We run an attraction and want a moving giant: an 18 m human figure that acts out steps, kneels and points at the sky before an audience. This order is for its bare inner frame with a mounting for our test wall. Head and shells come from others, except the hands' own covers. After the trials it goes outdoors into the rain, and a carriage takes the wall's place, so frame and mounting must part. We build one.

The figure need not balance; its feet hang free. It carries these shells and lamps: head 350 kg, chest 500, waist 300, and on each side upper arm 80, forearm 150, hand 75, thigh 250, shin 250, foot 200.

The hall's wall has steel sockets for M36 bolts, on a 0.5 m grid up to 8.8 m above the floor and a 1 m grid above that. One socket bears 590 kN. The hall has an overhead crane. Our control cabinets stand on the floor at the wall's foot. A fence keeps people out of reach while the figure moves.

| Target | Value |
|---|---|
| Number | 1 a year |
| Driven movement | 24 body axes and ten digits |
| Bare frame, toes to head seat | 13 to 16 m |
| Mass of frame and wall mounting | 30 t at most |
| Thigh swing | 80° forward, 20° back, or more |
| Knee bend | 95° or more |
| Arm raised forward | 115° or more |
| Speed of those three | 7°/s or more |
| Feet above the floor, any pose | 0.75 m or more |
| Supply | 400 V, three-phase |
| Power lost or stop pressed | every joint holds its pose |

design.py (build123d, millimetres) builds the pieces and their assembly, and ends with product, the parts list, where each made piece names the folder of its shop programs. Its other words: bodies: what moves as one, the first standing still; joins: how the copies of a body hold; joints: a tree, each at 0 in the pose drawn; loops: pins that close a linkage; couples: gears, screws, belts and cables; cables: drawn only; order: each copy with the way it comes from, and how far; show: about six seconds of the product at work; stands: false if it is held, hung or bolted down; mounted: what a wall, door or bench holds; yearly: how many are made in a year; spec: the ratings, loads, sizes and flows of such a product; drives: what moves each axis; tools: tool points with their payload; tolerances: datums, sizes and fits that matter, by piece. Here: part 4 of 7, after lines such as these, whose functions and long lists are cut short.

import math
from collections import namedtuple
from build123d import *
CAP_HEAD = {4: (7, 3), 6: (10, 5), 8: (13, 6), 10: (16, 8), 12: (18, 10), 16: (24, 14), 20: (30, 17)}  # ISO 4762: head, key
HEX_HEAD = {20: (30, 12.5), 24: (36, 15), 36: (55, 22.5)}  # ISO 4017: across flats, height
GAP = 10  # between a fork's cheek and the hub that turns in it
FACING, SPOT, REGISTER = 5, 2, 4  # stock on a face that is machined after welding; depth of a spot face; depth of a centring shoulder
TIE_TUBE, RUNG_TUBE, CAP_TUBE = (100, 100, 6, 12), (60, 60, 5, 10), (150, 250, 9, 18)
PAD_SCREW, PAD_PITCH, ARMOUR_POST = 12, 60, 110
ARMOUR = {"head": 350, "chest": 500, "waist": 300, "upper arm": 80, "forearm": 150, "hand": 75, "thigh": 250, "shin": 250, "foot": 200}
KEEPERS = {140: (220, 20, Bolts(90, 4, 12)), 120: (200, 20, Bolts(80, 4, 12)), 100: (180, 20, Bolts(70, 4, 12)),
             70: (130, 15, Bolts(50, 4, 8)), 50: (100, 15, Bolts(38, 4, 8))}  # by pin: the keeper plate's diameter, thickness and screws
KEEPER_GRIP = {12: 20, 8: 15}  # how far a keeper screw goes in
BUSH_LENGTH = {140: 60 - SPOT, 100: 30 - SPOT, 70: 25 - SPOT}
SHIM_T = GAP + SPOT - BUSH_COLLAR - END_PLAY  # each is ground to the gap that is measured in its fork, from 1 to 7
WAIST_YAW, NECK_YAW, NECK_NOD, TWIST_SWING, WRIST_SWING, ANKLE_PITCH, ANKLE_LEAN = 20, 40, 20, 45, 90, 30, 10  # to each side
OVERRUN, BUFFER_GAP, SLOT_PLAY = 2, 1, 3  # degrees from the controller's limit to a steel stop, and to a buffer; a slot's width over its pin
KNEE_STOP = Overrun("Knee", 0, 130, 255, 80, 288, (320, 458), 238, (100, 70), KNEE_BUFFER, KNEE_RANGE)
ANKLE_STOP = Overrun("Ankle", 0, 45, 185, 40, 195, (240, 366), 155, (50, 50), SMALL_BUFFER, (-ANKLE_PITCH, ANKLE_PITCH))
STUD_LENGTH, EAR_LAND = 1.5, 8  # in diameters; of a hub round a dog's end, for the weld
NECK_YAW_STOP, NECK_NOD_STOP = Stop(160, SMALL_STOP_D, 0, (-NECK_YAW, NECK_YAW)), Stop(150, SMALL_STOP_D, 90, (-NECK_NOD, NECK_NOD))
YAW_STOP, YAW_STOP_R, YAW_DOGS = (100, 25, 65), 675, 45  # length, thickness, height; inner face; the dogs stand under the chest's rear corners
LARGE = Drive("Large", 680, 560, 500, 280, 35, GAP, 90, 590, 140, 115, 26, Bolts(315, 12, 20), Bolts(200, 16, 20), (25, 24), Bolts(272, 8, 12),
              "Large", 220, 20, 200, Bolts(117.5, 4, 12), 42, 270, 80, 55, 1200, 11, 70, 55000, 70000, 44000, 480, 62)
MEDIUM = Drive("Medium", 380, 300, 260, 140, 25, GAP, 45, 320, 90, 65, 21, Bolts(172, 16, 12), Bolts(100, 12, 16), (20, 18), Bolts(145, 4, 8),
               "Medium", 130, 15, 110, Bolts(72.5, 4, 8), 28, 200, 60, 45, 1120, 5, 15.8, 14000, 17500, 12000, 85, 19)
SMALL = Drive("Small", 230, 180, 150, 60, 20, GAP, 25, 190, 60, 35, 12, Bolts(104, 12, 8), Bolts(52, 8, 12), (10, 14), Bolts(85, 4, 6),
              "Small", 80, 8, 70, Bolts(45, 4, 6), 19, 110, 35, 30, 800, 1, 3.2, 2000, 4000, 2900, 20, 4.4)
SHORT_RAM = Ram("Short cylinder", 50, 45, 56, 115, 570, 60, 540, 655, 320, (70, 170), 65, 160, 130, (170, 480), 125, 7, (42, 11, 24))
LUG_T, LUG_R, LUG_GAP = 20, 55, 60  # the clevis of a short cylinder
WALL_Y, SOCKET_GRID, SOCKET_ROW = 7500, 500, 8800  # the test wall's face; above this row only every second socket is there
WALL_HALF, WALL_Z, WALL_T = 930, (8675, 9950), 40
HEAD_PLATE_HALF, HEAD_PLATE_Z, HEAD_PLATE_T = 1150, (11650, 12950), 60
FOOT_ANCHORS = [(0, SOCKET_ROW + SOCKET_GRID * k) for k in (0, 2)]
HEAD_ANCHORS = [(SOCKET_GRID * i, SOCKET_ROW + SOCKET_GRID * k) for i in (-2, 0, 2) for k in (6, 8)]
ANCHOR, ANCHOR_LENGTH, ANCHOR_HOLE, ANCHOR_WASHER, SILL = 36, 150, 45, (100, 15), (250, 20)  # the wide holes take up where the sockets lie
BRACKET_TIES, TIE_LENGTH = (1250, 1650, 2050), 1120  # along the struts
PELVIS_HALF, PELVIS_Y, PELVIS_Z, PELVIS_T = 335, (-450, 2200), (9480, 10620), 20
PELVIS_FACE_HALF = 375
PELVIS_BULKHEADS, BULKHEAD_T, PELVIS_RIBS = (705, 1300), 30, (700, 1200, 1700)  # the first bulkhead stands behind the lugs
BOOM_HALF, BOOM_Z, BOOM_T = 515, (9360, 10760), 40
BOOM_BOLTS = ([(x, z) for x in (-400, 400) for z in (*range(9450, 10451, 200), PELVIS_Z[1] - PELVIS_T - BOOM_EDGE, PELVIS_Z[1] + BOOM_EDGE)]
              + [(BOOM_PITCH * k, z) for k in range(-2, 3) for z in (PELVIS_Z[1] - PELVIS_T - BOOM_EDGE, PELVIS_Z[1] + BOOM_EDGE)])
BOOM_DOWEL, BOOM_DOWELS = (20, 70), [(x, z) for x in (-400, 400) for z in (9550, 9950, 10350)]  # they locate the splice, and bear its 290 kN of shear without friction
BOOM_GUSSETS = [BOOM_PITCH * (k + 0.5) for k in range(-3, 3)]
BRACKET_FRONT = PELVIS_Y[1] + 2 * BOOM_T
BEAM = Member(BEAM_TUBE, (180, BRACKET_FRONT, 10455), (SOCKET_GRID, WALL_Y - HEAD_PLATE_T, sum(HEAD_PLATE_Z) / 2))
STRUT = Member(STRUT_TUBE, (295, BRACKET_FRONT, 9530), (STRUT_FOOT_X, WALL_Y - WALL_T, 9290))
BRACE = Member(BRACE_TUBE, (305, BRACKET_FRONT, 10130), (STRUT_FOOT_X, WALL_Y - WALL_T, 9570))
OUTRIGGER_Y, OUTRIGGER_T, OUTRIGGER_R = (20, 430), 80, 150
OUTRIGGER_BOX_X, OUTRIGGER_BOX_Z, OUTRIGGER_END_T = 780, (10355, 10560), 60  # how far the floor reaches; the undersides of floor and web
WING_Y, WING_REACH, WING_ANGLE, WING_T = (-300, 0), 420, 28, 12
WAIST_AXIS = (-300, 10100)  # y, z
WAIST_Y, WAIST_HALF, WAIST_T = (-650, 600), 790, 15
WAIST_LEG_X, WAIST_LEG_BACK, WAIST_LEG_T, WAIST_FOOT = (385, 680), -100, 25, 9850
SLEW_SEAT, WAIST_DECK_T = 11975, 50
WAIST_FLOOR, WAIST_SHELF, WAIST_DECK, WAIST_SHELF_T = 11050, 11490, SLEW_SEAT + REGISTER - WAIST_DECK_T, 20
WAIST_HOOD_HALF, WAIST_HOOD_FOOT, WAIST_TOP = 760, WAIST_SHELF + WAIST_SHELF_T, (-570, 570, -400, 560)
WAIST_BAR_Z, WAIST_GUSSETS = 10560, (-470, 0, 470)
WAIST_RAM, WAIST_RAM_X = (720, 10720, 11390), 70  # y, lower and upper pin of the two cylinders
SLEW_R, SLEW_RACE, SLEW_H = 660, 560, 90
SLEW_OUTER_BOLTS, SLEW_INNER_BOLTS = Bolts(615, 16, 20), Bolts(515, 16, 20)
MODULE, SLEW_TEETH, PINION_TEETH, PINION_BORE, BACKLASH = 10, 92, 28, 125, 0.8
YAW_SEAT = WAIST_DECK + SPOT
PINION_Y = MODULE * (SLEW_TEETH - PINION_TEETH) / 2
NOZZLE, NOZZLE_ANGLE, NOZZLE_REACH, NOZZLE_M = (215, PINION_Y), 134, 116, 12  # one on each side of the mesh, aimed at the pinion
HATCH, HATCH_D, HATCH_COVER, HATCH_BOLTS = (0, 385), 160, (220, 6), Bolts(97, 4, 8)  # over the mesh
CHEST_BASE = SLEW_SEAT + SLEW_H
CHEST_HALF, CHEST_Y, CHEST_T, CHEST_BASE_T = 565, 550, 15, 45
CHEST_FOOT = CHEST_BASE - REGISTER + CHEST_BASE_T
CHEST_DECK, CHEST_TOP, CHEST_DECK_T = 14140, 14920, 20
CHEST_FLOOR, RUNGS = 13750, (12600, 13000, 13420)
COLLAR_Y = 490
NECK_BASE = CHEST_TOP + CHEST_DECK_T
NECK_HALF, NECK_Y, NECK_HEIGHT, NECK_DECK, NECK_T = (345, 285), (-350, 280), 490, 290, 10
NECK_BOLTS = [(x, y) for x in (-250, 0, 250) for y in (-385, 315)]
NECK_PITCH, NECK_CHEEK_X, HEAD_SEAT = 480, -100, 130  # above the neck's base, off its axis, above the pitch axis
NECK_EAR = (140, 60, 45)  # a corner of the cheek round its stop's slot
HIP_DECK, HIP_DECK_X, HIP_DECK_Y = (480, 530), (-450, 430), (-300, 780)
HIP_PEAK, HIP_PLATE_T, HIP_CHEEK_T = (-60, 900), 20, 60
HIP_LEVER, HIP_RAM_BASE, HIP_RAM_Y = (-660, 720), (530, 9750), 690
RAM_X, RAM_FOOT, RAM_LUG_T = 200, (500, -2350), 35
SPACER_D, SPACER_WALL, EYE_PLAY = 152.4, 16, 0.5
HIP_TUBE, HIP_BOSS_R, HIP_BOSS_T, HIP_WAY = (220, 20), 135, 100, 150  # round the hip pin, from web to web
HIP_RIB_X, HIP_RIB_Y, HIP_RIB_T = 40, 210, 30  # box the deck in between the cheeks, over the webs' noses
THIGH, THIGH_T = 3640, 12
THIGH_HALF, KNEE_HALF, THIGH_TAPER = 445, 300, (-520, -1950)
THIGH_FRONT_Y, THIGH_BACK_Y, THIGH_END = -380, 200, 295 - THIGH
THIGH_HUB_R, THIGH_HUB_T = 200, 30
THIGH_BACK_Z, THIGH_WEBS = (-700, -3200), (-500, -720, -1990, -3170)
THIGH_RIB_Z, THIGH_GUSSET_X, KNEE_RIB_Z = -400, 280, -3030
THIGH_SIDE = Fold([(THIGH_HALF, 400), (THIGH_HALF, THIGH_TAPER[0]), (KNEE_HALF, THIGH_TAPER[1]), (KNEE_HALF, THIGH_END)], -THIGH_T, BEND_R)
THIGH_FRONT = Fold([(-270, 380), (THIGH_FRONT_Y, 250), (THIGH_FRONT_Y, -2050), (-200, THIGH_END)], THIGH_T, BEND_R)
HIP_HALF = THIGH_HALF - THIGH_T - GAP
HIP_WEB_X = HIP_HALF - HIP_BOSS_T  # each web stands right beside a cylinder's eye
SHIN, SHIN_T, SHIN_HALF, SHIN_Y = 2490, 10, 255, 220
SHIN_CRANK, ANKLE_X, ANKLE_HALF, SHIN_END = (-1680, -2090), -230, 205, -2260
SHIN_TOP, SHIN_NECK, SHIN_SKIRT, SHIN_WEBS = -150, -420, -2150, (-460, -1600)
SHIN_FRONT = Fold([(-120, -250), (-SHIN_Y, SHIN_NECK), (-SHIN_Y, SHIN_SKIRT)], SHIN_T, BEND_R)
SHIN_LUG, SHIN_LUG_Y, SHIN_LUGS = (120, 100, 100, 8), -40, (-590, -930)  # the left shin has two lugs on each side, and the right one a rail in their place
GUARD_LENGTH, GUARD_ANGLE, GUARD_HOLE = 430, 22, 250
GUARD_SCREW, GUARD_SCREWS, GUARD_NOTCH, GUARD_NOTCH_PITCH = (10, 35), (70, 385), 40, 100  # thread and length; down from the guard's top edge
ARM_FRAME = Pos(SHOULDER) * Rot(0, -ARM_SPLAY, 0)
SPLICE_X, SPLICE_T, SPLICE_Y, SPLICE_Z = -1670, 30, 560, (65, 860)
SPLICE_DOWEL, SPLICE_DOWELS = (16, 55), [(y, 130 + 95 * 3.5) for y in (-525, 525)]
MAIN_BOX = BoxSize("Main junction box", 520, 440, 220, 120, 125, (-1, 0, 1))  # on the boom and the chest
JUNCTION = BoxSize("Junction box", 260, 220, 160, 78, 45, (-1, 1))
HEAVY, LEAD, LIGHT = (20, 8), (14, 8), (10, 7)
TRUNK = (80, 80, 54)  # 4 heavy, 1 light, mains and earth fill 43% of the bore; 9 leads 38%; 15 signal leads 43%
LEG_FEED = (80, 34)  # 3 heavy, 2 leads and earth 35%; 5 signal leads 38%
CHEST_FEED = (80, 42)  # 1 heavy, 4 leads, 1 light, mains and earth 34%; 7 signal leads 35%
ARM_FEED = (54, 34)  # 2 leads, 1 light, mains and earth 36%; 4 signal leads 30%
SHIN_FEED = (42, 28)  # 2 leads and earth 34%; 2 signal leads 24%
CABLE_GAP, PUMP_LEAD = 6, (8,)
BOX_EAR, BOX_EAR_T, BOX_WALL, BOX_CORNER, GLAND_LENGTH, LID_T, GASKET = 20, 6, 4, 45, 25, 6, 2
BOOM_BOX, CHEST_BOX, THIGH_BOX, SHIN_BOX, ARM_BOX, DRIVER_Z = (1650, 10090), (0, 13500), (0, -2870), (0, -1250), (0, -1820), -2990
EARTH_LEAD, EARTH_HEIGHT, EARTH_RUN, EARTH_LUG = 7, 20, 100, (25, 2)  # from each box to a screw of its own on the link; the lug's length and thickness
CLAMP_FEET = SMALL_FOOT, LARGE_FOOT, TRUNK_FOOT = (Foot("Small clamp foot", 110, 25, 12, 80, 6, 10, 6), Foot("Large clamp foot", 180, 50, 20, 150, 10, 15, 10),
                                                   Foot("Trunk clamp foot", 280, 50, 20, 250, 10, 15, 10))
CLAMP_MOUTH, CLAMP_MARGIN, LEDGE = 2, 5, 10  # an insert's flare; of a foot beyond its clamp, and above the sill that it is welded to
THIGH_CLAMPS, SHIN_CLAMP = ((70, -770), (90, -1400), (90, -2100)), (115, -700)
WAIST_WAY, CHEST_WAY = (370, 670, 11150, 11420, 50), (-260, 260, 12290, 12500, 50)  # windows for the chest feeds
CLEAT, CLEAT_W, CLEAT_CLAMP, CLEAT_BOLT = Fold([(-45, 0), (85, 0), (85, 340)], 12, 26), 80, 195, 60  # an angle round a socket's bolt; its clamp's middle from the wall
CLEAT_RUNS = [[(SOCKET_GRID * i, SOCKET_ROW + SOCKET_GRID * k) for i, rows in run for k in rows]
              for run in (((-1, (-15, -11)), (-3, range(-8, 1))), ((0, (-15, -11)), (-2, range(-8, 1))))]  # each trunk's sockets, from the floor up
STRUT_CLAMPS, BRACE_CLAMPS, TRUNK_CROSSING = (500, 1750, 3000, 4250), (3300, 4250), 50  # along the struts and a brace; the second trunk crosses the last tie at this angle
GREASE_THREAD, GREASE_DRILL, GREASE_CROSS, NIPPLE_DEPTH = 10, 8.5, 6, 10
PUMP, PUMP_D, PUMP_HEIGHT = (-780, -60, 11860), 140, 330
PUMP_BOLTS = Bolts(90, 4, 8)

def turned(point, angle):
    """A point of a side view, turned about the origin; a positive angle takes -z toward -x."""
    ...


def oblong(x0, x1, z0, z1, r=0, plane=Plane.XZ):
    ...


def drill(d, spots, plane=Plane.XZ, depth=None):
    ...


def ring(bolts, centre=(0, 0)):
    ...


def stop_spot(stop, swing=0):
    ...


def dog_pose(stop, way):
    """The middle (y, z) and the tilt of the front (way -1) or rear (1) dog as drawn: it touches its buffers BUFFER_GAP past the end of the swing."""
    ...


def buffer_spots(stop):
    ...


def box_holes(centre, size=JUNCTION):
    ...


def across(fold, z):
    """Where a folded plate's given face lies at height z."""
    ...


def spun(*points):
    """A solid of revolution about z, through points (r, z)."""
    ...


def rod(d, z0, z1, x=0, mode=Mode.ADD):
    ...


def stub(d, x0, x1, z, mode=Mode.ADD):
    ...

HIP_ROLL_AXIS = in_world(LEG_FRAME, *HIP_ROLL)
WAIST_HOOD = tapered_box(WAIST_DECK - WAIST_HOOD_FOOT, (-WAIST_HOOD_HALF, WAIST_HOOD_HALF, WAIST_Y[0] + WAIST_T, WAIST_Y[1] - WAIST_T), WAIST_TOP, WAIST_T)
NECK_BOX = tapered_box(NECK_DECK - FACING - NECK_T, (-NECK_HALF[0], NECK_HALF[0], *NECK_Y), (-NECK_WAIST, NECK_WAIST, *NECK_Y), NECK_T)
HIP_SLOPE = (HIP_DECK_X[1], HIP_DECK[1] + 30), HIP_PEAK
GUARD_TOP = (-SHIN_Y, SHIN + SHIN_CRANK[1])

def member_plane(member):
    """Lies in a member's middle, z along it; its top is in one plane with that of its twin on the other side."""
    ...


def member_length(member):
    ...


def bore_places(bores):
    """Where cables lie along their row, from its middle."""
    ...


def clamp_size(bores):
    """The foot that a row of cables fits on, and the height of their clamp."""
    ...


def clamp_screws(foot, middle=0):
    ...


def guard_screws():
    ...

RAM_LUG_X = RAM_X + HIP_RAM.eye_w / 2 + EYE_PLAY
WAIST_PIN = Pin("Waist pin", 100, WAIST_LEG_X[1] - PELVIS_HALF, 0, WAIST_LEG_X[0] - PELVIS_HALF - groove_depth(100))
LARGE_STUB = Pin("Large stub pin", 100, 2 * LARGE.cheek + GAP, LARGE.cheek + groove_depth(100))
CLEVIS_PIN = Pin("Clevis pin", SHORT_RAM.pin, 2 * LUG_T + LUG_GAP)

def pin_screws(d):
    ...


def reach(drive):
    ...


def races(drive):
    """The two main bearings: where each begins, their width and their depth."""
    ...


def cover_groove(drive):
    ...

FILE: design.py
def make_grease_nipple():
    with BuildPart() as part:
        with BuildSketch():
            RegularPolygon(5.5, 6, major_radius=False)
        extrude(amount=3)
        spun((0, -7), (GREASE_THREAD / 2, -7), (GREASE_THREAD / 2, 3), (2.4, 5), (2.4, 6.5), (3.25, 8), (2.2, 10.5), (0, 10.5))
    return part.part


def make_earth_lug():
    length, t = EARTH_LUG
    with BuildPart() as part:
        rod(16, 0, t)
        extrude(oblong(0, length, -3, 3, plane=Plane.XY), t)
        stub(EARTH_LEAD + 1, length / 2, length, EARTH_LEAD / 2 + 1)
        drill(8.4, [(0, 0)], Plane.XY)
    return part.part


def make_set_screw():
    with BuildPart() as part:
        rod(12, -SPACER_WALL, 0)
        with BuildSketch():
            RegularPolygon(3, 6, major_radius=False)
        extrude(amount=-6, mode=Mode.SUBTRACT)
    return part.part


def make_cap_screw(m, length):
    head, key = CAP_HEAD[m]
    with BuildPart() as part:
        rod(m, -length, 0)
        rod(head, 0, m)
        with BuildSketch(Plane.XY.offset(m)):
            RegularPolygon(key / 2, 6, major_radius=False)
        extrude(amount=-m * 0.55, mode=Mode.SUBTRACT)
    return part.part


def make_hex_bolt(m, length):
    flats, height = HEX_HEAD[m]
    with BuildPart() as part:
        with BuildSketch():
            RegularPolygon(flats / 2, 6, major_radius=False)
        extrude(amount=height)
        rod(m, -length, 0)
    return part.part


# ================================================================ layout: where each copy sits, what joins it, and when it goes in
Station = namedtuple("Station", "body spot way beside grip", defaults=[0])  # of a cable; beside: where its neighbours lie; grip: the width of a clamp
COPIES, BODIES, BOUGHT, BOXES, CLAMPS = {}, {}, {}, {}, {}
JOINS, JOINTS, LOOPS, COUPLES, DRIVES, TOOLS, ORDER, WIRING, EARTH_LUGS = [], [], [], [], [], [], [], [], []
MIRRORED = {"Thigh side A": "Thigh side B", "Thigh side B": "Thigh side A"}
OUT, IN, BACK, FRONT, UP, DOWN = (1, 0, 0), (-1, 0, 0), (0, 1, 0), (0, -1, 0), (0, 0, 1), (0, 0, -1)
TOWARD = {OUT: Rot(0, 90, 0) * Rot(0, 0, 180), IN: Rot(0, -90, 0), BACK: Rot(-90, 0, 0), FRONT: Rot(90, 0, 0), UP: Rot(0, 0, 0), DOWN: Rot(180, 0, 0)}
CRANE = 1500  # far enough to clear a weldment


def facing(y, t):
    """A plate with its outline in (x, z), from y to y + t."""
    return Pos(0, y + t / 2, 0)


def beside(x, t):
    """A plate with its outline in (y, z), from x to x + t."""
    return Pos(x + t / 2, 0, 0) * Rot(0, 0, 90)


def lying(z, t):
    """A plate with its outline in (x, y), from z to z + t."""
    return Pos(0, 0, z + t / 2) * Rot(-90, 0, 0)


def pointing(way, x, y, z):
    return Pos(x, y, z) * TOWARD[way]


def upward(x, y, z):
    """A place on a back plate, with x up."""
    return pointing(BACK, x, y, z) * Rot(0, 0, -90)


def flat_on(face, row, x, y, z):
    """The place of a clamp's foot that lies on a face, with the cables side by side along row."""
    return Plane((x, y, z), x_dir=row, z_dir=face).location


def end_on(face, top, bores, x, y, z):
    """The place of a foot that stands on its end, with the cables one beyond the other."""
    foot, height = clamp_size(bores)
    return flat_on(top, face, x, y, z) * Pos(foot.length / 2, 0, -foot.t - height / 2)


def ledge(top, row, bores, x, y, z):
    """The place of a foot that is welded by its edge to a back plate, at a window's sill or lintel; it begins at y."""
    foot = clamp_size(bores)[0]
    return flat_on(top, row, x, y + foot.width / 2, z) * Pos(0, 0, min(LEDGE, foot.t / 2) - foot.t)


def stop_angle(swing, width, r):
    """From a dog to the block of the same width that it meets beyond its swing; both begin at radius r."""
    return swing + OVERRUN + 2 * math.degrees(math.atan(width / 2 / r))


class Frame:
    """Coordinates on a moving body. On side -1 everything is mirrored, which turns each piece over about its own xz plane."""

    def __init__(self, body, at=Location(), side=1):
        self.body, self.at, self.side = body, at, side
        BODIES.setdefault(body, [])

    def point(self, *p):
        x, y, z = (self.at * Pos(*p)).position
        return [self.side * x, y, z]

    def way(self, d):
        x, y, z = (Pos(-self.at.position) * self.at * Pos(*d)).position
        return [self.side * x, y, z]

    def axis(self, d):
        return [self.side * v for v in self.way(d)]

    def place(self, at):
        moved = Frame(self.body, self.at * at, self.side)
        return Plane(moved.point(0, 0, 0), x_dir=moved.way(OUT), z_dir=moved.way(UP)).location

    def within(self, at, body=None):
        """The frame of a symmetric unit that sits here."""
        return Frame(body or self.body, self.place(at))

    def on(self, body):
        return Frame(body, self.at, self.side)

    def over(self, at):
        """Turns a symmetric plate over, so that on either side its machined face looks along y of at."""
        return at * Rot(0, 0, 180 * (self.side > 0))

    def add(self, piece, at=Location()):
        if self.side < 0:
            piece = MIRRORED.get(piece, piece.replace("Left ", "Right "))
        COPIES.setdefault(piece, []).append(self.place(at))
        BODIES[self.body].append(f"{piece}-{len(COPIES[piece])}")
        return BODIES[self.body][-1]

    def put(self, steps, copies, way, travel=CRANE):
        steps.append({"put": list(copies), "from": self.way(way), "travel": travel})

    def lead_out(self, step, *moves):
        """Carries the way of a step on, to where its pieces are in the open."""
        first, travel = step.pop("from"), step.pop("travel")
        step["path"] = [[travel * v for v in first], *map(self.way, moves)]

    def fit(self, steps, piece, at, way, *to, join="weld", travel=CRANE):
        """Puts a piece in from a direction, and joins it to others."""
        copy = self.add(piece, at)
        if steps:
            self.put(steps, [copy], way, travel)
        else:
            steps.append({"put": [copy]})
        JOINS.extend([copy, other, join] for other in to)
        return copy

    def hang(self, steps, name, group, way, travel=CRANE, bent=0):
        """Brings in what was built aside; bent: turned by so much about this frame's x, and straightened once it is in."""
        steps.append({"group": name, "steps": group})
        if len(steps) > 1:
            self.put(steps, ["@" + name], way, travel)
            if bent:
                steps[-1]["turn"] = {"at": self.point(0, 0, 0), "axis": self.axis(OUT), "angle": bent}
        else:
            steps.append({"put": ["@" + name]})

    def screws(self, steps, m, length, at, spots, hexagon=False, path=None):
        """Screws whose heads bear on the xy plane of at."""
        piece = f"{'Bolt' if hexagon else 'Screw'} M{m}x{length}"
        BOUGHT[piece] = {"bought": f"{'ISO4017' if hexagon else 'ISO4762'} M{m}x{length}", "finish": "zinc steel" if hexagon else "blackened steel"}
        here = Frame(self.body, self.at * at, self.side)
        copies = [here.add(piece, Pos(*spot)) for spot in spots]
        if path:
            steps.append({"put": copies, "path": [here.way(move) for move in path]})
        else:
            here.put(steps, copies, UP, length + 5)
        return copies

    def pin(self, steps, pin, at):
        """A pin with its keeper plate, which is screwed to the pin's end and to the face at."""
        _, head, bolts = KEEPERS[pin.d]
        here, bench = self.within(at), []
        copy = here.fit(bench if pin.far else steps, pin.name, Location(), UP, travel=pin.length + 10)
        if pin.far:
            here.fit(bench, "Grease nipple", pointing(DOWN, 0, 0, -pin.length), DOWN, travel=20)
            here.hang(steps, copy.lower().replace("-", " "), bench, UP, pin.length + 20)
        here.fit(steps, f"Keeper {pin.d}", lying(0, head), UP, travel=30)
        here.screws(steps, bolts.m, head + KEEPER_GRIP[bolts.m], Pos(0, 0, head), ring(bolts) + pin_screws(pin.d))
        if pin.greased:
            here.fit(steps, "Lubricator" if pin == LARGE_STUB else "Grease nipple", Pos(0, 0, head), UP, travel=20)

    def bush(self, steps, d, at, seat):
        self.within(at).fit(steps, f"Bush {d}", Pos(0, 0, -SPOT), UP, seat, join="press", travel=BUSH_LENGTH[d] + 10)

    def shim(self, steps, d, at, way, travel):
        """Slides in sideways between a bush and the fork's cheek, before the pin; at is the hub's face."""
        self.fit(steps, f"Shim {d}", at * lying(GAP, -SHIM_T), way, travel=travel)

    def stop_pin(self, steps, stop, at, hub):
        """Is pressed into its hub from the face at, whose y looks outward, and reaches through the cheek's slot."""
        x, z = stop_spot(stop)
        self.within(at * pointing(BACK, x, 0, z)).fit(steps, "Small stop pin", Location(), UP, hub, join="press", travel=100)

    def stop_plate(self, steps, stop, at, way, *to):
        """Is welded across a fork; at lies on the joint's axis."""
        self.fit(steps, f"{stop.name} stop plate", at * Rot(-stop.tilt, 0, 0) * Pos(0, stop.offset, 0), way, *to)

    def buffers(self, steps, stop, at):
        """Are screwed into both faces of a stop plate by hand, before the hub goes into the fork."""
        tilted = Frame(self.body, self.at * at * Rot(-stop.tilt, 0, 0), self.side)
        for way in (FRONT, BACK):
            row = [tilted.add(f"Buffer {stop.buffer.d}", pointing(way, x, stop.offset + way[1] * stop.t / 2, z)) for x, z in buffer_spots(stop)]
            tilted.put(steps, row, way, STUD_LENGTH * stop.buffer.stud + 5)

    def dog(self, steps, piece, stop, way, at, *to):
        """Is welded between a link's two hubs, from the side that strikes."""
        (y, z), tilt = dog_pose(stop, way)
        self.fit(steps, piece, at * Pos(0, y, z) * Rot(-tilt, 0, 0), (0, *turned((-way, 0), tilt)), *to, travel=600)

    def pads(self, steps, to, *places):
        for at in places:
            self.within(at).fit(steps, "Armour pad", Location(), UP, to, travel=100)

    def lugs(self, steps, to, *places):
        for at in places:
            self.within(at).fit(steps, "Edge lug", Location(), UP, to, travel=100)

    def clamp(self, name, bores, at):
        """A cable clamp and its screws, which go on last, as the cables are laid; these lie side by side along x."""
        (foot, height), here, piece = clamp_size(bores), self.within(at), "Clamp " + "+".join(map(str, bores))
        BOUGHT[piece] = {"bought": f"multi-line block clamp, aluminium halves with rubber inserts for diameters {', '.join(map(str, bores))}", "material": "aluminium",
                         "grams": round(0.002 * foot.width * (foot.length * height - sum(d * d for d in bores))), "finish": "#2a2c30 paint"}
        here.put(WIRING, [here.add(piece)], UP, 20)
        here.screws(WIRING, foot.m, height + foot.grip, Pos(0, 0, height), clamp_screws(foot))
        CLAMPS.setdefault((name, self.side), []).append([here.via(x, 0, height / 2, BACK)._replace(grip=foot.width) for x in bore_places(bores)])

    def clamps(self, steps, to, name, bores, *places):
        """Welds a foot on at each place, and screws a clamp to it."""
        foot = clamp_size(bores)[0]
        for at in places:
            self.within(at).fit(steps, foot.name, Location(), UP, to, travel=30)
            self.clamp(name, bores, at * Pos(0, 0, foot.t))

    def raised_clamp(self, steps, to, name, bores, at):
        """A clamp on a post, which keeps a moving loop off the steel."""
        post_ = self.within(at).fit(steps, "Armour post", Pos(0, 0, ARMOUR_POST / 2), UP, to, travel=30)
        self.clamps(steps, post_, name, bores, at * Pos(0, 0, ARMOUR_POST))

    def dowels(self, steps, size, at, spots, seat):
        """Are pressed half their length into the face at."""
        for spot in spots:
            self.within(at * Pos(*spot)).fit(steps, "Dowel {}x{}".format(*size), Pos(0, 0, size[1] / 2), UP, seat, join="press", travel=size[1])

    def box(self, steps, at, size=JUNCTION):
        here = self.within(at)
        here.fit(steps, size.name, Location(), UP, travel=100)
        here.screws(steps, 8, 16, Pos(0, 0, BOX_EAR_T), [(z, y) for y, z in box_holes((0, 0), size)])
        lug = here.within(Rot(0, 0, 180 * (here.way(OUT)[2] < 0)) * Pos(-size.length / 2 - EARTH_RUN, 0, 0))
        lug.fit(steps, "Earth lug", Location(), UP, travel=20)
        lug.screws(steps, 8, 12, Pos(0, 0, EARTH_LUG[1]), [(0, 0)])
        BOXES[self.body, self.side] = (self, at, size)
        EARTH_LUGS.append(lug)
        return here

    def via(self, x, y, z, way=None, beside=None):
        return Station(self.body, Vector(self.point(x, y, z)), way and Vector(self.way(way)), beside and Vector(self.way(beside)))

    def hinge(self, name, on, at, axis, limits=None):
        JOINTS.append({"name": name, "type": "hinge", "on": on, "moves": self.body, "at": self.point(*at), "axis": self.axis(axis), **({"range": list(limits)} if limits else {})})


def geared(steps, joint, drive, cheek, hub_body, at, speed, ratio=1, driven=None):
    """Reducer, motor cover and servomotor on a cheek; the output is bolted to the hub from the motor's side."""
    case = cheek.within(at)
    hub, rotor, name = case.on(hub_body), case.on(joint + " rotor"), drive.name
    starts = races(drive)[0]
    unit = [case.add(f"{name} reducer case"), hub.add(f"{name} reducer output"), rotor.add(f"{name} reducer input"),
            *(case.add(f"{name} main bearing", Pos(0, 0, z)) for z in starts), case.add(f"{name} output seal", Pos(0, 0, -drive.cheek))]
    case.put(steps, unit, UP, reach(drive) + 30)
    case.screws(steps, drive.case_bolts.m, drive.flange + drive.cheek - 5, Pos(0, 0, drive.flange), ring(drive.case_bolts))
    hub.screws(steps, drive.output_bolts.m, drive.seat + reach(drive) + drive.cheek - 5, Pos(0, 0, drive.seat), ring(drive.output_bolts))
    name = drive.motor
    case.fit(steps, f"{name} cover seal", Pos(0, 0, cover_groove(drive)[2]), UP, travel=20)
    case.fit(steps, f"{name} motor cover", case.over(lying(drive.body, drive.cover)), UP, travel=30)
    top = Pos(0, 0, drive.body + drive.cover)
    case.screws(steps, drive.cover_bolts.m, {12: 40, 8: 30, 6: 20}[drive.cover_bolts.m], top, ring(drive.cover_bolts))
    motor = [case.add(f"{name} motor stator", top), rotor.add(f"{name} motor rotor", top), case.add(f"{name} motor brake", top), case.add(f"{name} motor encoder", top)]
    case.put(steps, motor, UP, 2 * drive.shaft + 10)
    case.screws(steps, drive.motor_bolts.m, {12: 40, 8: 30, 6: 20}[drive.motor_bolts.m], top * Pos(0, 0, drive.motor_flange), ring(drive.motor_bolts))
    JOINS.append([motor[1], unit[2], "press"])  # a parallel key in a sliding fit
    rotor.hinge(joint + " rotor", cheek.body, (0, 0, drive.body), UP)
    COUPLES.append({"follows": joint + " rotor", "drive": joint, "ratio": drive.ratio, "between": [unit[2], unit[1]], "unit": True})
    DRIVES.append({"joint": driven or joint, "by": motor[:2], "rated": round(drive.rated * ratio), "peak": round(drive.peak * ratio), "speed": speed, "brake": True})
    return case.within(top)


def cylinder(steps, name, ram, base, tip_body, foot, head, pin_ways, way, travel=400):
    """Electric cylinders side by side between two pins; foot and head are the middle of each pin, pin_ways the offset and the motor's side of each."""
    along, copies, motors = Vector(head) - Vector(foot), [], []
    for offset, side in pin_ways:
        barrel = base.within(Plane(Vector(foot) + Vector(side) * offset, x_dir=side, z_dir=along).location, name + " barrel")
        copies = [barrel.add(f"{ram.name} barrel"), barrel.on(name + " rod").add(f"{ram.name} rod", Pos(0, 0, along.length)), barrel.add(f"{ram.name} motor")]
        base.put(steps, copies, way, travel)
        motors.append(barrel)
    base.on(name + " barrel").hinge(name + " barrel", base.body, foot, side)
    JOINTS.append({"name": name + " rod", "type": "slide", "on": name + " barrel", "moves": name + " rod", "at": base.point(*head), "axis": barrel.way(UP),
                   "range": [ram.closed - along.length, ram.closed + ram.stroke - along.length]})
    LOOPS.append({"between": [name + " rod", tip_body], "at": base.point(*head), "axis": base.way(side)})
    return copies[:2], motors


def drives(joint, by, rated, speed, brake=True):
    DRIVES.append({"joint": joint, "by": by, "rated": rated, "peak": round(1.5 * rated), "speed": speed, "brake": brake})


def armour(link, on, at, name):
    TOOLS.append({"on": on, "at": link.point(*at), "payload_kg": ARMOUR[name]})


def weld_box(link, steps, at, box, pieces, *to):
    """The four walls of a tapered box, sides first."""
    twin = {"left": "right", "back": "front"}
    over = lambda n: Rot(0, 0, 180 * (pieces[n] == pieces.get(twin.get(n))))  # one plate serves both sides, turned over
    sides = [link.within(at * box[n][0] * over(n)).fit(steps, pieces[n], Location(), UP, *to) for n in ("left", "right")]
    covers = [link.fit(steps, pieces[n], at * box[n][0] * over(n), way, *to, *sides) for n, way in (("front", FRONT), ("back", BACK)) if n in pieces]
    return sides + covers


# ---------------------------------------------------------------- wall bracket and pelvis
def along_member(member, run, face):
    """A place on a member's outer side (IN) or top (BACK), with x toward the wall."""
    return member_plane(member).location * Pos(0, 0, run - member_length(member) / 2) * Plane(Vector(face) * member.section[face == BACK] / 2, x_dir=UP, z_dir=face).location


def build_bracket(ground):
    steps, halves = [], [Frame(ground.body, side=side) for side in (1, -1)]
    face = ground.fit(steps, "Bracket face", facing(BRACKET_FRONT, -BOOM_T), FRONT)
    struts, braces, beams = ([half.fit(steps, piece, member_plane(member).location * Rot(0, 180 * (half.side < 0), 0), OUT, face) for half in halves]
                             for piece, member in (("Bracket strut", STRUT), ("Bracket brace", BRACE), ("Bracket beam", BEAM)))
    foot = ground.fit(steps, "Wall plate", facing(WALL_Y, -WALL_T), BACK, *struts, *braces)
    head = ground.fit(steps, "Wall head plate", facing(WALL_Y, -HEAD_PLATE_T), BACK, *beams)
    for _, z in FOOT_ANCHORS:
        ground.fit(steps, "Wall sill", Pos(0, 0, z) * facing(WALL_Y - WALL_T, -SILL[1]), OUT, foot)
    for run in BRACKET_TIES:
        top = Plane(along_member(STRUT, run, BACK))
        middle = top.origin + top.z_dir * TIE_TUBE[1] / 2
        tie = ground.fit(steps, "Bracket tie", Plane((0, middle.Y, middle.Z), x_dir=top.z_dir, z_dir=OUT).location, OUT, *struts)
    for half, strut, beam in zip(halves, struts, beams):
        half.lugs(steps, beam, *(along_member(BEAM, run, BACK) for run in (1500, 5000)))
        half.clamps(steps, strut, "strut", TRUNK, *(along_member(STRUT, run, IN) * Rot(0, 0, 90) for run in (STRUT_CLAMPS[:1] if half.side > 0 else STRUT_CLAMPS)))
    halves[1].clamps(steps, braces[1], "brace", TRUNK, *(along_member(BRACE, run, IN) * Rot(0, 0, 90) for run in BRACE_CLAMPS))
    ground.clamps(steps, tie, "tie", TRUNK, flat_on(top.z_dir, OUT, 0, middle.Y, middle.Z) * Pos(0, 0, TIE_TUBE[1] / 2) * Rot(0, 0, TRUNK_CROSSING))
    ground.dowels(steps, BOOM_DOWEL, pointing(FRONT, 0, BRACKET_FRONT - BOOM_T, 0), BOOM_DOWELS, face)
    ground.hang(ORDER, "wall bracket", steps, FRONT)
    mounted, piece = [foot, head], f"Anchor bolt M{ANCHOR}x{ANCHOR_LENGTH}"
    for t, spots in ((WALL_T + SILL[1], FOOT_ANCHORS), (HEAD_PLATE_T, HEAD_ANCHORS)):  # into the steel sockets of the hall's test wall
        for x, z in spots:
            socket_ = ground.within(pointing(FRONT, x, WALL_Y - t, z))
            socket_.fit(ORDER, "Wall washer", lying(0, ANCHOR_WASHER[1]), UP, travel=50)
            mounted.append(socket_.fit(ORDER, piece, Pos(0, 0, ANCHOR_WASHER[1]), UP, travel=ANCHOR_LENGTH + 5))
    for k, run in enumerate(CLEAT_RUNS):  # into the same sockets
        for x, z in run:
            socket_ = ground.within(pointing(FRONT, x, WALL_Y, z) * Rot(0, 0, 180))
            mounted.append(socket_.fit(ORDER, "Wall cleat", Location(), UP, travel=50))
            mounted.append(socket_.fit(ORDER, f"Anchor bolt M{ANCHOR}x{CLEAT_BOLT}", Pos(0, 0, CLEAT.t), UP, travel=CLEAT_BOLT + 5))
            socket_.clamp(f"wall {k}", TRUNK, flat_on(OUT, DOWN, CLEAT.path[-1][0], 0, CLEAT_CLAMP))
            ground.lead_out(WIRING[-1], (0, -400, 0))
    return mounted


def build_pelvis(ground):
    steps, (front, rear), (low, high), t = [], PELVIS_Y, PELVIS_Z, PELVIS_T
    floor = ground.fit(steps, "Pelvis floor", lying(low, t), DOWN)
    webs = [ground.fit(steps, "Pelvis bulkhead", facing(y - BULKHEAD_T / 2, BULKHEAD_T), UP, floor) for y in PELVIS_BULKHEADS]
    halves = [Frame(ground.body, side=side) for side in (1, -1)]
    sides = [half.fit(steps, "Pelvis side", beside(PELVIS_HALF, -t), OUT, floor, *webs) for half in halves]
    riggers = [ground.fit(steps, "Outrigger", facing(y, OUTRIGGER_T) * Rot(0, 0, turn), UP, *sides) for y, turn in zip(OUTRIGGER_Y, (0, 180))]
    roof = ground.fit(steps, "Pelvis roof", lying(high, -t), UP, *sides, *webs, *riggers)
    face = ground.fit(steps, "Pelvis front", facing(front, t), FRONT, floor, roof, *sides)
    flange = ground.fit(steps, "Boom flange", ground.over(facing(rear, BOOM_T)), BACK, floor, roof, *sides)
    for x in BOOM_GUSSETS:
        ground.fit(steps, "Boom gusset", Pos(0, rear, high) * beside(x - t / 2, t), UP, roof, flange)
    for y in PELVIS_RIBS:
        ground.fit(steps, "Pelvis rib", Pos(0, 0, low) * facing(y, t), DOWN, floor)
    bosses = []
    for half, side in zip(halves, sides):
        bosses.append(half.fit(steps, "Waist boss", Pos(0, *WAIST_AXIS) * beside(PELVIS_HALF, PELVIS_FACE_HALF - PELVIS_HALF), OUT, side))
        bottom = half.fit(steps, "Outrigger floor", lying(OUTRIGGER_BOX_Z[0], t), UP, side, *riggers)
        end = half.fit(steps, "Outrigger end", beside(OUTRIGGER_BOX_X, OUTRIGGER_END_T), UP, bottom, *riggers)
        shelf = half.fit(steps, "Outrigger web", lying(OUTRIGGER_BOX_Z[1], t), UP, side, end, *riggers)
        for way in (-1, 1):
            half.fit(steps, "Pelvis lug", facing(HIP_RAM_Y + way * LUG_GAP / 2, way * LUG_T), OUT, side)
            half.fit(steps, "Cylinder lug", Pos(0, WAIST_RAM[0], high) * beside(WAIST_RAM_X + way * LUG_GAP / 2, way * LUG_T), UP, roof)
        web = half.fit(steps, "Wing web", Pos(PELVIS_HALF, 0, low) * facing(WING_Y[0], WING_T), OUT, side)
        half.fit(steps, "Wing", Pos(PELVIS_HALF, 0, low) * Rot(0, WING_ANGLE, 0) * lying(0, -WING_T), DOWN, web)
        half.lugs(steps, floor, pointing(DOWN, 240, front + 70, low))
        half.lugs(steps, roof, *(Pos(PELVIS_HALF - t, y, high) * Rot(0, 0, 90) for y in (OUTRIGGER_Y[0] + OUTRIGGER_T / 2, PELVIS_BULKHEADS[1])))
        half.pads(steps, floor, pointing(DOWN, 250, 560, low))
        half.raised_clamp(steps, shelf, "outrigger", LEG_FEED, flat_on(UP, OUT, 790, 320, OUTRIGGER_BOX_Z[1] + t))
        half.clamps(steps, side, "chest feed", CHEST_FEED, end_on(OUT, BACK, CHEST_FEED, PELVIS_HALF, BOOM_BOX[0] + MAIN_BOX.spread, high - 50))
        half.clamps(steps, side, "waist cylinder", LEAD, flat_on(OUT, BACK, PELVIS_HALF, 1000, high - 50))
    foot = end_on(OUT, FRONT, LEAD + PUMP_LEAD, PELVIS_HALF, BOOM_BOX[0] - MAIN_BOX.spread, high - 50)
    post = halves[1].within(foot).fit(steps, "Armour post", pointing(OUT, 0, 0, -RUNG_TUBE[0] / 2), OUT, sides[1], travel=30)
    halves[1].clamps(steps, post, "yaw lead", LEAD + PUMP_LEAD, foot)
    for half, boss in zip(halves, bosses):
        half.bush(steps, 100, pointing(OUT, PELVIS_FACE_HALF, *WAIST_AXIS), boss)
        half.bush(steps, 140, pointing(FRONT, HIP_ROLL_AXIS[0], OUTRIGGER_Y[0], HIP_ROLL_AXIS[1]), riggers[0])
        half.bush(steps, 140, pointing(BACK, HIP_ROLL_AXIS[0], OUTRIGGER_Y[1] + OUTRIGGER_T, HIP_ROLL_AXIS[1]), riggers[1])
        half.box(steps, pointing(OUT, PELVIS_HALF, *BOOM_BOX), MAIN_BOX)
    ground.hang(ORDER, "pelvis", steps, FRONT)
    inside = [(x, z) for x, z in BOOM_BOLTS if abs(x) < PELVIS_HALF and z < high]
    ground.screws(ORDER, 24, 75, pointing(FRONT, 0, rear, 0), [spot for spot in BOOM_BOLTS if spot not in inside], True)
    for x, z in inside:  # in through the manhole
        ground.screws(ORDER, 24, 75, pointing(FRONT, 0, rear, 0), [(x, z)], True, [(0, 0, 100), (-x, 0, 530), (0, 600, 0)])


# ---------------------------------------------------------------- waist, chest and neck
def build_waist(ground):
    waist, steps, (front, rear), t = Frame("waist"), [], WAIST_Y, WAIST_T
    halves = [Frame("waist", side=side) for side in (1, -1)]
    face = waist.fit(steps, "Waist front", facing(front, t), FRONT)
    floor = waist.fit(steps, "Waist floor", lying(WAIST_FLOOR, WAIST_SHELF_T), BACK, face)
    sides = []
    for half in halves:
        legs = [half.fit(steps, "Waist leg side", beside(x, way * WAIST_LEG_T), BACK, face, floor) for x, way in zip(WAIST_LEG_X, (1, -1))]
        half.fit(steps, "Waist leg back", facing(WAIST_LEG_BACK, -t), BACK, *legs)
        half.fit(steps, "Waist leg sole", lying(WAIST_FOOT, t), DOWN, face, *legs)
        sides.append(half.fit(steps, "Waist side", beside(WAIST_HALF, -t), OUT, face, floor))
    back = waist.fit(steps, "Waist back", facing(rear, -t), BACK, floor, *sides)
    shelf = waist.fit(steps, "Waist shelf", lying(WAIST_SHELF, WAIST_SHELF_T), UP, face, back, *sides)
    hood = weld_box(waist, steps, Pos(0, 0, WAIST_HOOD_FOOT), WAIST_HOOD,
                    {"left": "Waist hood side", "right": "Waist hood side", "front": "Waist hood front", "back": "Waist hood back"}, shelf)
    deck = []
    table = waist.fit(deck, "Turntable", lying(WAIST_DECK, WAIST_DECK_T), UP)
    top = Pos(0, 0, WAIST_DECK + WAIST_DECK_T)
    sleeve = waist.fit(deck, "Cable sleeve", top, UP, table)
    for half in halves:
        half.fit(deck, "Yaw stop", top * Rot(0, 0, stop_angle(WAIST_YAW, YAW_STOP[0], YAW_STOP_R) - YAW_DOGS) * facing(YAW_STOP_R, YAW_STOP[1]), UP, table)
    waist.hang(steps, "turntable", deck, UP)
    JOINS.extend([table, wall, "weld"] for wall in hood)
    waist.fit(steps, "Waist bar", Pos(0, front, 0) * lying(WAIST_BAR_Z, 25), FRONT, face)
    for x in WAIST_GUSSETS:
        waist.fit(steps, "Gusset", Pos(x, front, WAIST_SHELF) * Rot(180, 0, 0) * Rot(0, 0, 90), FRONT, face, shelf)
    for half, side in zip(halves, sides):
        half.lugs(steps, side, *(pointing(OUT, WAIST_HALF, y, WAIST_SHELF - 60) for y in (-300, 300)))
        for way in (-1, 1):
            half.fit(steps, "Waist lug", beside(WAIST_RAM_X + way * LUG_GAP / 2, way * LUG_T), BACK, back, floor, shelf)
        half.pads(steps, face, *(pointing(FRONT, 450, front, z) for z in (10670, 10150)))
        half.within(flat_on(FRONT, UP, 705, front, 11305)).fit(steps, "Corner pad", Location(), UP, face, travel=100)
    way_x, sill, lintel = sum(WAIST_WAY[:2]) / 2, *WAIST_WAY[2:4]
    halves[1].clamps(steps, back, "yaw window", LEAD, ledge(DOWN, OUT, LEAD, way_x, rear, lintel))
    halves[1].clamps(steps, sides[1], "pump lead", PUMP_LEAD, flat_on(OUT, UP, WAIST_HALF, rear - 100, WAIST_SHELF - 100))
    for half in halves:
        half.clamps(steps, back, "chest feed", CHEST_FEED, ledge(UP, OUT, CHEST_FEED, way_x, rear, sill))
        half.lead_out(WIRING[-1], (0, 150, 0), (900, 0, 0))
    pump = Frame("waist", Pos(PUMP))
    pump.fit(steps, "Pump shelf", lying(0, -10), IN, hood[0], travel=300)
    waist.fit(steps, "Cable liner", top, UP, sleeve, join="glue", travel=200)
    pump.fit(steps, "Grease pump", Location(), IN, travel=300)
    pump.screws(steps, PUMP_BOLTS.m, 16, Pos(0, 0, 8), ring(PUMP_BOLTS))
    for half in halves:
        half.fit(steps, "Grease nozzle", top * Pos(*NOZZLE) * Rot(0, 0, NOZZLE_ANGLE), UP, travel=100)
    pinion = Frame("yaw pinion")
    gear = pinion.fit(steps, "Yaw pinion", Pos(0, PINION_Y, YAW_SEAT + reach(MEDIUM)) * Rot(0, 0, 90), UP, travel=150)
    pinion.hinge("yaw pinion", "waist", (0, PINION_Y, WAIST_DECK), UP)
    motor = geared(steps, "yaw pinion", MEDIUM, waist, "yaw pinion", pointing(DOWN, 0, PINION_Y, YAW_SEAT) * Rot(0, 0, 90), 5, SLEW_TEETH / PINION_TEETH, "waist yaw")
    seat = Pos(0, 0, SLEW_SEAT)
    rings = [waist.add("Slewing outer ring", seat), Frame("chest").add("Slewing inner ring", seat)]
    waist.put(steps, rings, UP, 200)
    waist.screws(steps, 20, 90, seat * Pos(0, 0, SLEW_H - GAP - 22), ring(SLEW_OUTER_BOLTS))
    COUPLES.append({"follows": "yaw pinion", "drive": "waist yaw", "ratio": SLEW_TEETH / PINION_TEETH, "between": [gear, rings[1]]})
    armour(waist, face, (0, -200, WAIST_FLOOR), "waist")
    waist.hang(ORDER, "waist", steps, UP, 2000)
    for half in halves:
        half.shim(ORDER, 100, pointing(OUT, PELVIS_FACE_HALF, *WAIST_AXIS), FRONT, 600)
        half.pin(ORDER, WAIST_PIN, pointing(OUT, WAIST_LEG_X[1], *WAIST_AXIS))
    waist.hinge("waist pitch", ground.body, (0, *WAIST_AXIS), OUT, (0, 15))
    y, low, high = WAIST_RAM
    by, rams = cylinder(ORDER, "waist pitch", SHORT_RAM, ground, "waist", (0, y, low), (0, y, high), [(WAIST_RAM_X, IN), (WAIST_RAM_X, OUT)], BACK)
    for body, z in ((ground.body, low), (waist.body, high)):
        for side in (1, -1):
            Frame(body, side=side).pin(ORDER, CLEVIS_PIN, pointing(OUT, WAIST_RAM_X + LUG_GAP / 2 + LUG_T, y, z))
    drives("waist pitch", by, 220000, 3)
    return motor, rams

def build_chest():
    chest, steps, t = Frame("chest"), [], CHEST_T
    halves = [Frame("chest", side=side) for side in (1, -1)]
    base = chest.fit(steps, "Chest base", chest.over(lying(CHEST_FOOT, -CHEST_BASE_T)), DOWN)
    back = chest.fit(steps, "Chest back", facing(CHEST_Y, -t), BACK, base)
    sides = [half.fit(steps, "Chest side", beside(CHEST_HALF, -t), OUT, base, back) for half in halves]
    floor = chest.fit(steps, "Chest floor", lying(CHEST_FLOOR, t), FRONT, back, *sides)
    for z in RUNGS:
        chest.fit(steps, "Rung", pointing(OUT, 0, CHEST_Y - 150, z), FRONT, *sides)
    face = chest.fit(steps, "Chest front", facing(-CHEST_Y, t), FRONT, base, *sides)
    deck = chest.fit(steps, "Chest deck", lying(CHEST_DECK, CHEST_DECK_T), UP, face, back, *sides)
    walls = [chest.fit(steps, "Collar wall", facing(way * COLLAR_Y, -way * t), UP, deck) for way in (-1, 1)]
    roof = chest.fit(steps, "Chest roof", lying(CHEST_TOP, CHEST_DECK_T), UP, *walls)
    breast = chest.fit(steps, "Breast plate", facing(-COLLAR_Y, -25), FRONT, walls[0])
    collars = [Frame("chest", ARM_FRAME, half.side) for half in halves]
    flanges = [collar.fit(steps, "Chest flange", collar.over(beside(SPLICE_X, -SPLICE_T) * Rot(0, 0, 180)), OUT, *walls) for collar in collars]
    for half, side in zip(halves, sides):
        half.pads(steps, breast, *(pointing(FRONT, x, -COLLAR_Y - 25, z) for x, z in ((340, 14830), (400, 14570))))
        half.pads(steps, face, *(pointing(FRONT, CHEST_HALF - 65, -CHEST_Y, z) for z in (13880, 13300, 12210)))
        half.pads(steps, side, *(pointing(OUT, CHEST_HALF, -330, z) for z in (13480, 12620, 12300)))
        half.fit(steps, "Yaw stop", Pos(0, 0, CHEST_BASE - REGISTER - YAW_STOP[2]) * Rot(0, 0, -YAW_DOGS) * facing(YAW_STOP_R, YAW_STOP[1]), DOWN, base)
        half.lugs(steps, roof, Pos(470, 0, NECK_BASE))
        half.clamps(steps, back, "chest feed", CHEST_FEED, ledge(UP, OUT, CHEST_FEED, 115, CHEST_Y - t - LARGE_FOOT.width, CHEST_WAY[2]))
        half.clamps(steps, side, "arm feed", ARM_FEED + LEAD, flat_on(OUT, BACK, CHEST_HALF, 300, 13780))
        half.clamps(steps, back, "shoulder lead", HEAVY, flat_on(BACK, OUT, 430, CHEST_Y, 14000))
    chest.clamps(steps, back, "neck", LEAD + LEAD, flat_on(BACK, OUT, 0, CHEST_Y, CHEST_DECK - 20))
    chest.clamps(steps, walls[1], "neck", LEAD + LEAD, flat_on(BACK, OUT, 0, COLLAR_Y, CHEST_TOP - 150))
    for collar, flange in zip(collars, flanges):
        collar.dowels(steps, SPLICE_DOWEL, flat_on(OUT, BACK, SPLICE_X, 0, 0), SPLICE_DOWELS, flange)
    chest.box(steps, upward(CHEST_BOX[0], CHEST_Y, CHEST_BOX[1]), MAIN_BOX)
    armour(chest, face, (0, -200, CHEST_FLOOR), "chest")
    chest.hang(ORDER, "chest", steps, UP)
    for half in halves:  # in through the front opening
        half.screws(ORDER, 20, 70, Pos(0, 0, CHEST_FOOT), [spot for spot in ring(SLEW_INNER_BOLTS) if spot[0] > 0], path=[(0, 0, 100), (-250, 0, 0), (0, -1300, 0)])
    hatch, way_out = Pos(*HATCH, CHEST_FOOT), [(0, 0, 100), (0, -1500, 0)]
    ORDER.append({"put": [chest.add("Gear hatch", hatch * lying(0, HATCH_COVER[1]))], "path": way_out})
    chest.screws(ORDER, HATCH_BOLTS.m, 16, hatch * Pos(0, 0, HATCH_COVER[1]), ring(HATCH_BOLTS), path=way_out)
    chest.hinge("waist yaw", "waist", (0, 0, CHEST_BASE), UP, (-WAIST_YAW, WAIST_YAW))


def build_neck():
    seat, steps = Frame("chest", Pos(0, 0, NECK_BASE)), []
    neck, head = seat.on("neck"), seat.on("head")
    base = seat.fit(steps, "Neck base", lying(0, NECK_T), DOWN)
    walls = weld_box(seat, steps, Pos(0, 0, NECK_T), NECK_BOX, {"left": "Neck side", "right": "Neck side", "back": "Neck back"}, base)
    face = seat.fit(steps, "Neck front", facing(NECK_Y[0], NECK_T), FRONT, base, *walls[:2])
    seat.fit(steps, "Neck deck", seat.over(lying(NECK_DECK - FACING, SMALL.cheek + FACING)), UP, face, *walls)
    fork, mount = [], []
    table = neck.fit(fork, "Neck table", lying(NECK_DECK + SMALL.cheek + GAP, SMALL.cheek), DOWN)
    cheek = neck.fit(fork, "Neck cheek", Pos(0, 0, NECK_PITCH) * beside(NECK_CHEEK_X, -SMALL.cheek), UP, table)
    neck.clamps(fork, cheek, "neck cheek", LEAD, flat_on(BACK, UP, NECK_CHEEK_X - SMALL.cheek / 2, NECK_EAR[0] + NECK_EAR[2], NECK_PITCH))
    neck.hang(steps, "neck fork", fork, UP)
    yaw = geared(steps, "neck yaw", SMALL, seat, "neck", pointing(DOWN, 0, 0, NECK_DECK) * Rot(0, 0, -90), 15)
    neck.stop_pin(steps, NECK_YAW_STOP, lying(NECK_DECK + 2 * SMALL.cheek + GAP, 0) * Rot(0, 0, 180), table)
    hub = head.fit(mount, "Head hub", Pos(0, 0, NECK_PITCH) * beside(NECK_CHEEK_X + GAP, SMALL.cheek), IN)
    top = head.fit(mount, "Head seat", lying(NECK_PITCH + HEAD_SEAT, 15), UP, hub)
    head.hang(steps, "head seat", mount, UP)
    pitch = geared(steps, "neck pitch", SMALL, neck, "head", pointing(IN, NECK_CHEEK_X - SMALL.cheek, 0, NECK_PITCH) * Rot(0, 0, 90), 15)
    head.stop_pin(steps, NECK_NOD_STOP, Pos(0, 0, NECK_PITCH) * beside(NECK_CHEEK_X - SMALL.cheek, 0), hub)
    seat.hang(ORDER, "neck", steps, UP)
    seat.screws(ORDER, 16, 30, Pos(0, 0, NECK_T), NECK_BOLTS)
    neck.hinge("neck yaw", "chest", (0, 0, NECK_DECK), UP, (-NECK_YAW, NECK_YAW))
    head.hinge("neck pitch", "neck", (NECK_CHEEK_X, 0, NECK_PITCH), OUT, (-NECK_NOD, NECK_NOD))
    armour(seat, top, (0, 0, NECK_PITCH + 700), "head")
    return yaw, pitch


# ---------------------------------------------------------------- legs
def weld_hip(hip):
    steps, (low, high) = [], HIP_DECK
    deck = hip.fit(steps, "Hip deck", lying(low, high - low), UP)
    webs = [hip.fit(steps, "Hip web", beside(way * HIP_WEB_X, -way * HIP_CHEEK_T), DOWN, deck) for way in (1, -1)]
    hip.fit(steps, "Hip tube", pointing(OUT, 0, 0, 0), FRONT, *webs)
    bosses = [hip.within(pointing(way, way[0] * HIP_WEB_X, 0, 0)).fit(steps, "Hip boss", lying(0, HIP_BOSS_T), UP, web, travel=300) for web, way in zip(webs, (OUT, IN))]
    walls = [hip.fit(steps, "Hip cheek", facing(y, t), UP, deck) for y, t in ((OUTRIGGER_Y[0] - GAP, -HIP_CHEEK_T), (OUTRIGGER_Y[1] + OUTRIGGER_T + GAP, HIP_CHEEK_T))]
    rib = hip.fit(steps, "Hip rib", beside(HIP_RIB_X, HIP_RIB_T), UP, deck, *walls)
    hip.fit(steps, "Hip diaphragm", facing(HIP_RIB_Y, HIP_RIB_T), UP, deck, rib)
    gable = hip.fit(steps, "Hip gable", facing(HIP_DECK_Y[0], HIP_PLATE_T), UP, deck)
    (x0, z0), (x1, z1) = HIP_SLOPE
    slope = Pos(x1, 0, z1) * Rot(0, math.degrees(math.atan2(z1 - z0, x0 - x1)), 0)
    roof = hip.fit(steps, "Hip roof", slope * lying(0, HIP_PLATE_T), UP, *walls, gable, rib)
    for way in (-1, 1):
        hip.fit(steps, "Hip lever", facing(HIP_RAM_Y + way * LUG_GAP / 2, way * LUG_T), UP, deck)
    hip.lugs(steps, roof, *(slope * Pos(100, y, HIP_PLATE_T) for y in (-20, 550)))  # over the cheeks; the whole leg hangs on them
    hip.clamps(steps, gable, "gable", LEG_FEED, flat_on(UP, (1, 0.6, 0), HIP_DECK_X[0] + 180, HIP_DECK_Y[0] + HIP_PLATE_T / 2, HIP_PEAK[1]),
               end_on(FRONT, (0.5, 0, 1), LEG_FEED, 350, HIP_DECK_Y[0], 600) * Rot(0, 0, 180))
    for boss, way in zip(bosses, (OUT, IN)):
        hip.bush(steps, 140, pointing(way, way[0] * HIP_HALF, 0, 0), boss)
    return steps


def weld_thigh(thigh):
    steps, t, knee = [], THIGH_T, Pos(0, 0, -THIGH)
    face = thigh.fit(steps, "Thigh front", Rot(0, 0, 90), FRONT)
    webs = [thigh.fit(steps, f"Thigh {name} web", lying(z, -t), BACK, face) for name, z in zip(("bend", "top", "middle", "bottom"), THIGH_WEBS)]
    sides = [thigh.fit(steps, "Thigh side A", Location(), OUT, face, *webs), thigh.fit(steps, "Thigh side B", Rot(0, 0, 180), IN, face, *webs)]
    back = thigh.fit(steps, "Thigh back", facing(THIGH_BACK_Y, -t), BACK, *sides)
    cheeks = []
    for side, way, piece in zip(sides, (OUT, IN), ("Knee drive cheek", "Knee pin cheek")):
        s = way[0]
        thigh.fit(steps, "Thigh hub", beside(s * THIGH_HALF, s * THIGH_HUB_T), way, side)
        thigh.fit(steps, "Thigh lug", beside(s * RAM_LUG_X, s * RAM_LUG_T), BACK, back)
        cheeks.append(thigh.fit(steps, piece, knee * beside(s * KNEE_HALF, s * LARGE.cheek), way, side))
    thigh.stop_plate(steps, KNEE_STOP, knee, DOWN, *sides, webs[-1])
    thigh.fit(steps, "Knee drum", knee * Rot(0, 0, 90), FRONT, *cheeks)
    rib = thigh.fit(steps, "Thigh rib", Pos(0, THIGH_FRONT_Y, 0) * lying(THIGH_RIB_Z, 20), FRONT, face)
    for x in (-THIGH_GUSSET_X, THIGH_GUSSET_X):
        thigh.fit(steps, "Gusset", Pos(x, THIGH_FRONT_Y, THIGH_RIB_Z + 20) * Rot(0, 0, -90), FRONT, face, rib)
        thigh.fit(steps, "Gusset", Pos(x, THIGH_FRONT_Y, THIGH_RIB_Z) * Rot(180, 0, 0) * Rot(0, 0, 90), FRONT, face, rib)
    (y0, z0), (y1, z1) = THIGH_FRONT.path[2:]
    sloping = lambda x, z: Pos(x, across(THIGH_FRONT, z), z) * Rot(math.degrees(math.atan2(y1 - y0, z0 - z1)), 0, 0)
    thigh.fit(steps, "Knee rib", sloping(0, KNEE_RIB_Z) * lying(0, 20), FRONT, face)
    thigh.pads(steps, face, *(sloping(x, z) * TOWARD[FRONT] for x in (-236, 236) for z in (KNEE_RIB_Z + 270, KNEE_RIB_Z + 10)),
               *(pointing(FRONT, x, THIGH_FRONT_Y, z) for x, z in ((380, -40), (-365, -680))))
    for side, way in zip(sides, (OUT, IN)):
        thigh.lugs(steps, side, pointing(way, way[0] * KNEE_HALF, THIGH_FRONT_Y + 80, THIGH_TAPER[1] - 120))
    for y, z in THIGH_CLAMPS:
        lean = across(THIGH_SIDE, z + 1) - across(THIGH_SIDE, z)
        thigh.clamps(steps, sides[0], "thigh", LEG_FEED, flat_on((1, 0, -lean), BACK, across(THIGH_SIDE, z), y, z))
    thigh.clamps(steps, back, "hip cylinder", HEAVY, *(flat_on(BACK, way, 170 * way[0], THIGH_BACK_Y, -1900) for way in (IN, OUT)))
    thigh.clamps(steps, cheeks[0], "knee lead", HEAVY, knee * flat_on(OUT, (0, 1, -1), KNEE_HALF + LARGE.cheek, 100, 480))
    thigh.raised_clamp(steps, cheeks[1], "shin feed", SHIN_FEED, knee * flat_on(IN, BACK, -KNEE_HALF - LARGE.cheek, 90, 400))
    thigh.buffers(steps, KNEE_STOP, knee)
    armour(thigh, face, (0, 0, -THIGH / 2), "thigh")
    return steps


def weld_shin(shin):
    steps, t, ankle = [], SHIN_T, Pos(ANKLE_X, 0, -SHIN)
    face = shin.fit(steps, "Left shin front", Rot(0, 0, 90), FRONT)
    webs = [shin.fit(steps, "Shin web", lying(z, -t), BACK, face) for z in SHIN_WEBS]
    sides = [shin.fit(steps, piece, Location(), way, face, *webs) for piece, way in (("Left shin outer", OUT), ("Left shin inner", IN))]
    end = shin.fit(steps, "Shin end web", Pos(ANKLE_X, 0, 0) * lying(SHIN_CRANK[1] - 14, -20), BACK, face, *sides)
    back = shin.fit(steps, "Shin back", facing(SHIN_Y, -t), BACK, *sides)
    hubs, cheeks = [], []
    for side, way, kind in zip(sides, (OUT, IN), ("drive", "pin")):
        s = way[0]
        hubs.append(shin.fit(steps, f"Shin {kind} hub", beside(s * SHIN_HALF, s * LARGE.cheek), way, side))
        cheeks.append(shin.fit(steps, f"Ankle {kind} cheek", ankle * beside(s * ANKLE_HALF, s * MEDIUM.cheek), way, side))
        if shin.side < 0:
            shin.fit(steps, "Shin rail", Pos(s * SHIN_HALF, SHIN_LUG_Y, 0) * Rot(0, 0, 90 - 90 * s), way, side)
        else:
            for z in SHIN_LUGS:
                shin.fit(steps, "Shin lug", flat_on(way, UP, s * SHIN_HALF, SHIN_LUG_Y, z), way, side, travel=100)
    shin.dog(steps, "Knee dog", KNEE_STOP, -1, Location(), *hubs)
    shin.dog(steps, "Shin dog", KNEE_STOP, 1, Location(), *sides)
    shin.stop_plate(steps, ANKLE_STOP, ankle, DOWN, *sides, end)
    shin.pads(steps, face, *(pointing(FRONT, x, -SHIN_Y, z) for x in (-192, 192) for z in (SHIN_NECK - 75, SHIN_CRANK[0] + 110)))
    (y0, z0), (y1, z1) = SHIN_FRONT.path[:2]
    shin.fit(steps, "Shin strap", Pos(0, y0, z0) * Rot(-math.degrees(math.atan2(y0 - y1, z0 - z1)), 0, 0) * Pos(0, 0, -130) * facing(0, -20), FRONT, face)
    shin.raised_clamp(steps, sides[1], "shin feed", SHIN_FEED, flat_on(IN, BACK, -SHIN_HALF, *SHIN_CLAMP))
    shin.clamps(steps, sides[0], "ankle pitch", LEAD, flat_on(OUT, BACK, SHIN_HALF, 80, SHIN_CRANK[0] + 70))
    shin.clamps(steps, back, "ankle roll", LEAD, flat_on(BACK, IN, -150, SHIN_Y, -1950))
    shin.bush(steps, 100, pointing(IN, -SHIN_HALF - LARGE.cheek, 0, 0), hubs[1])
    shin.buffers(steps, ANKLE_STOP, ankle)
    guard = ankle * Pos(0, *GUARD_TOP) * Rot(-GUARD_ANGLE, 0, 0)
    shin.fit(steps, "Ankle guard", guard * facing(0, -t), FRONT, travel=300)
    shin.screws(steps, *GUARD_SCREW, guard * pointing(FRONT, 0, -t, 0), guard_screws())
    armour(shin, face, (0, 0, -SHIN / 2), "shin")
    return steps
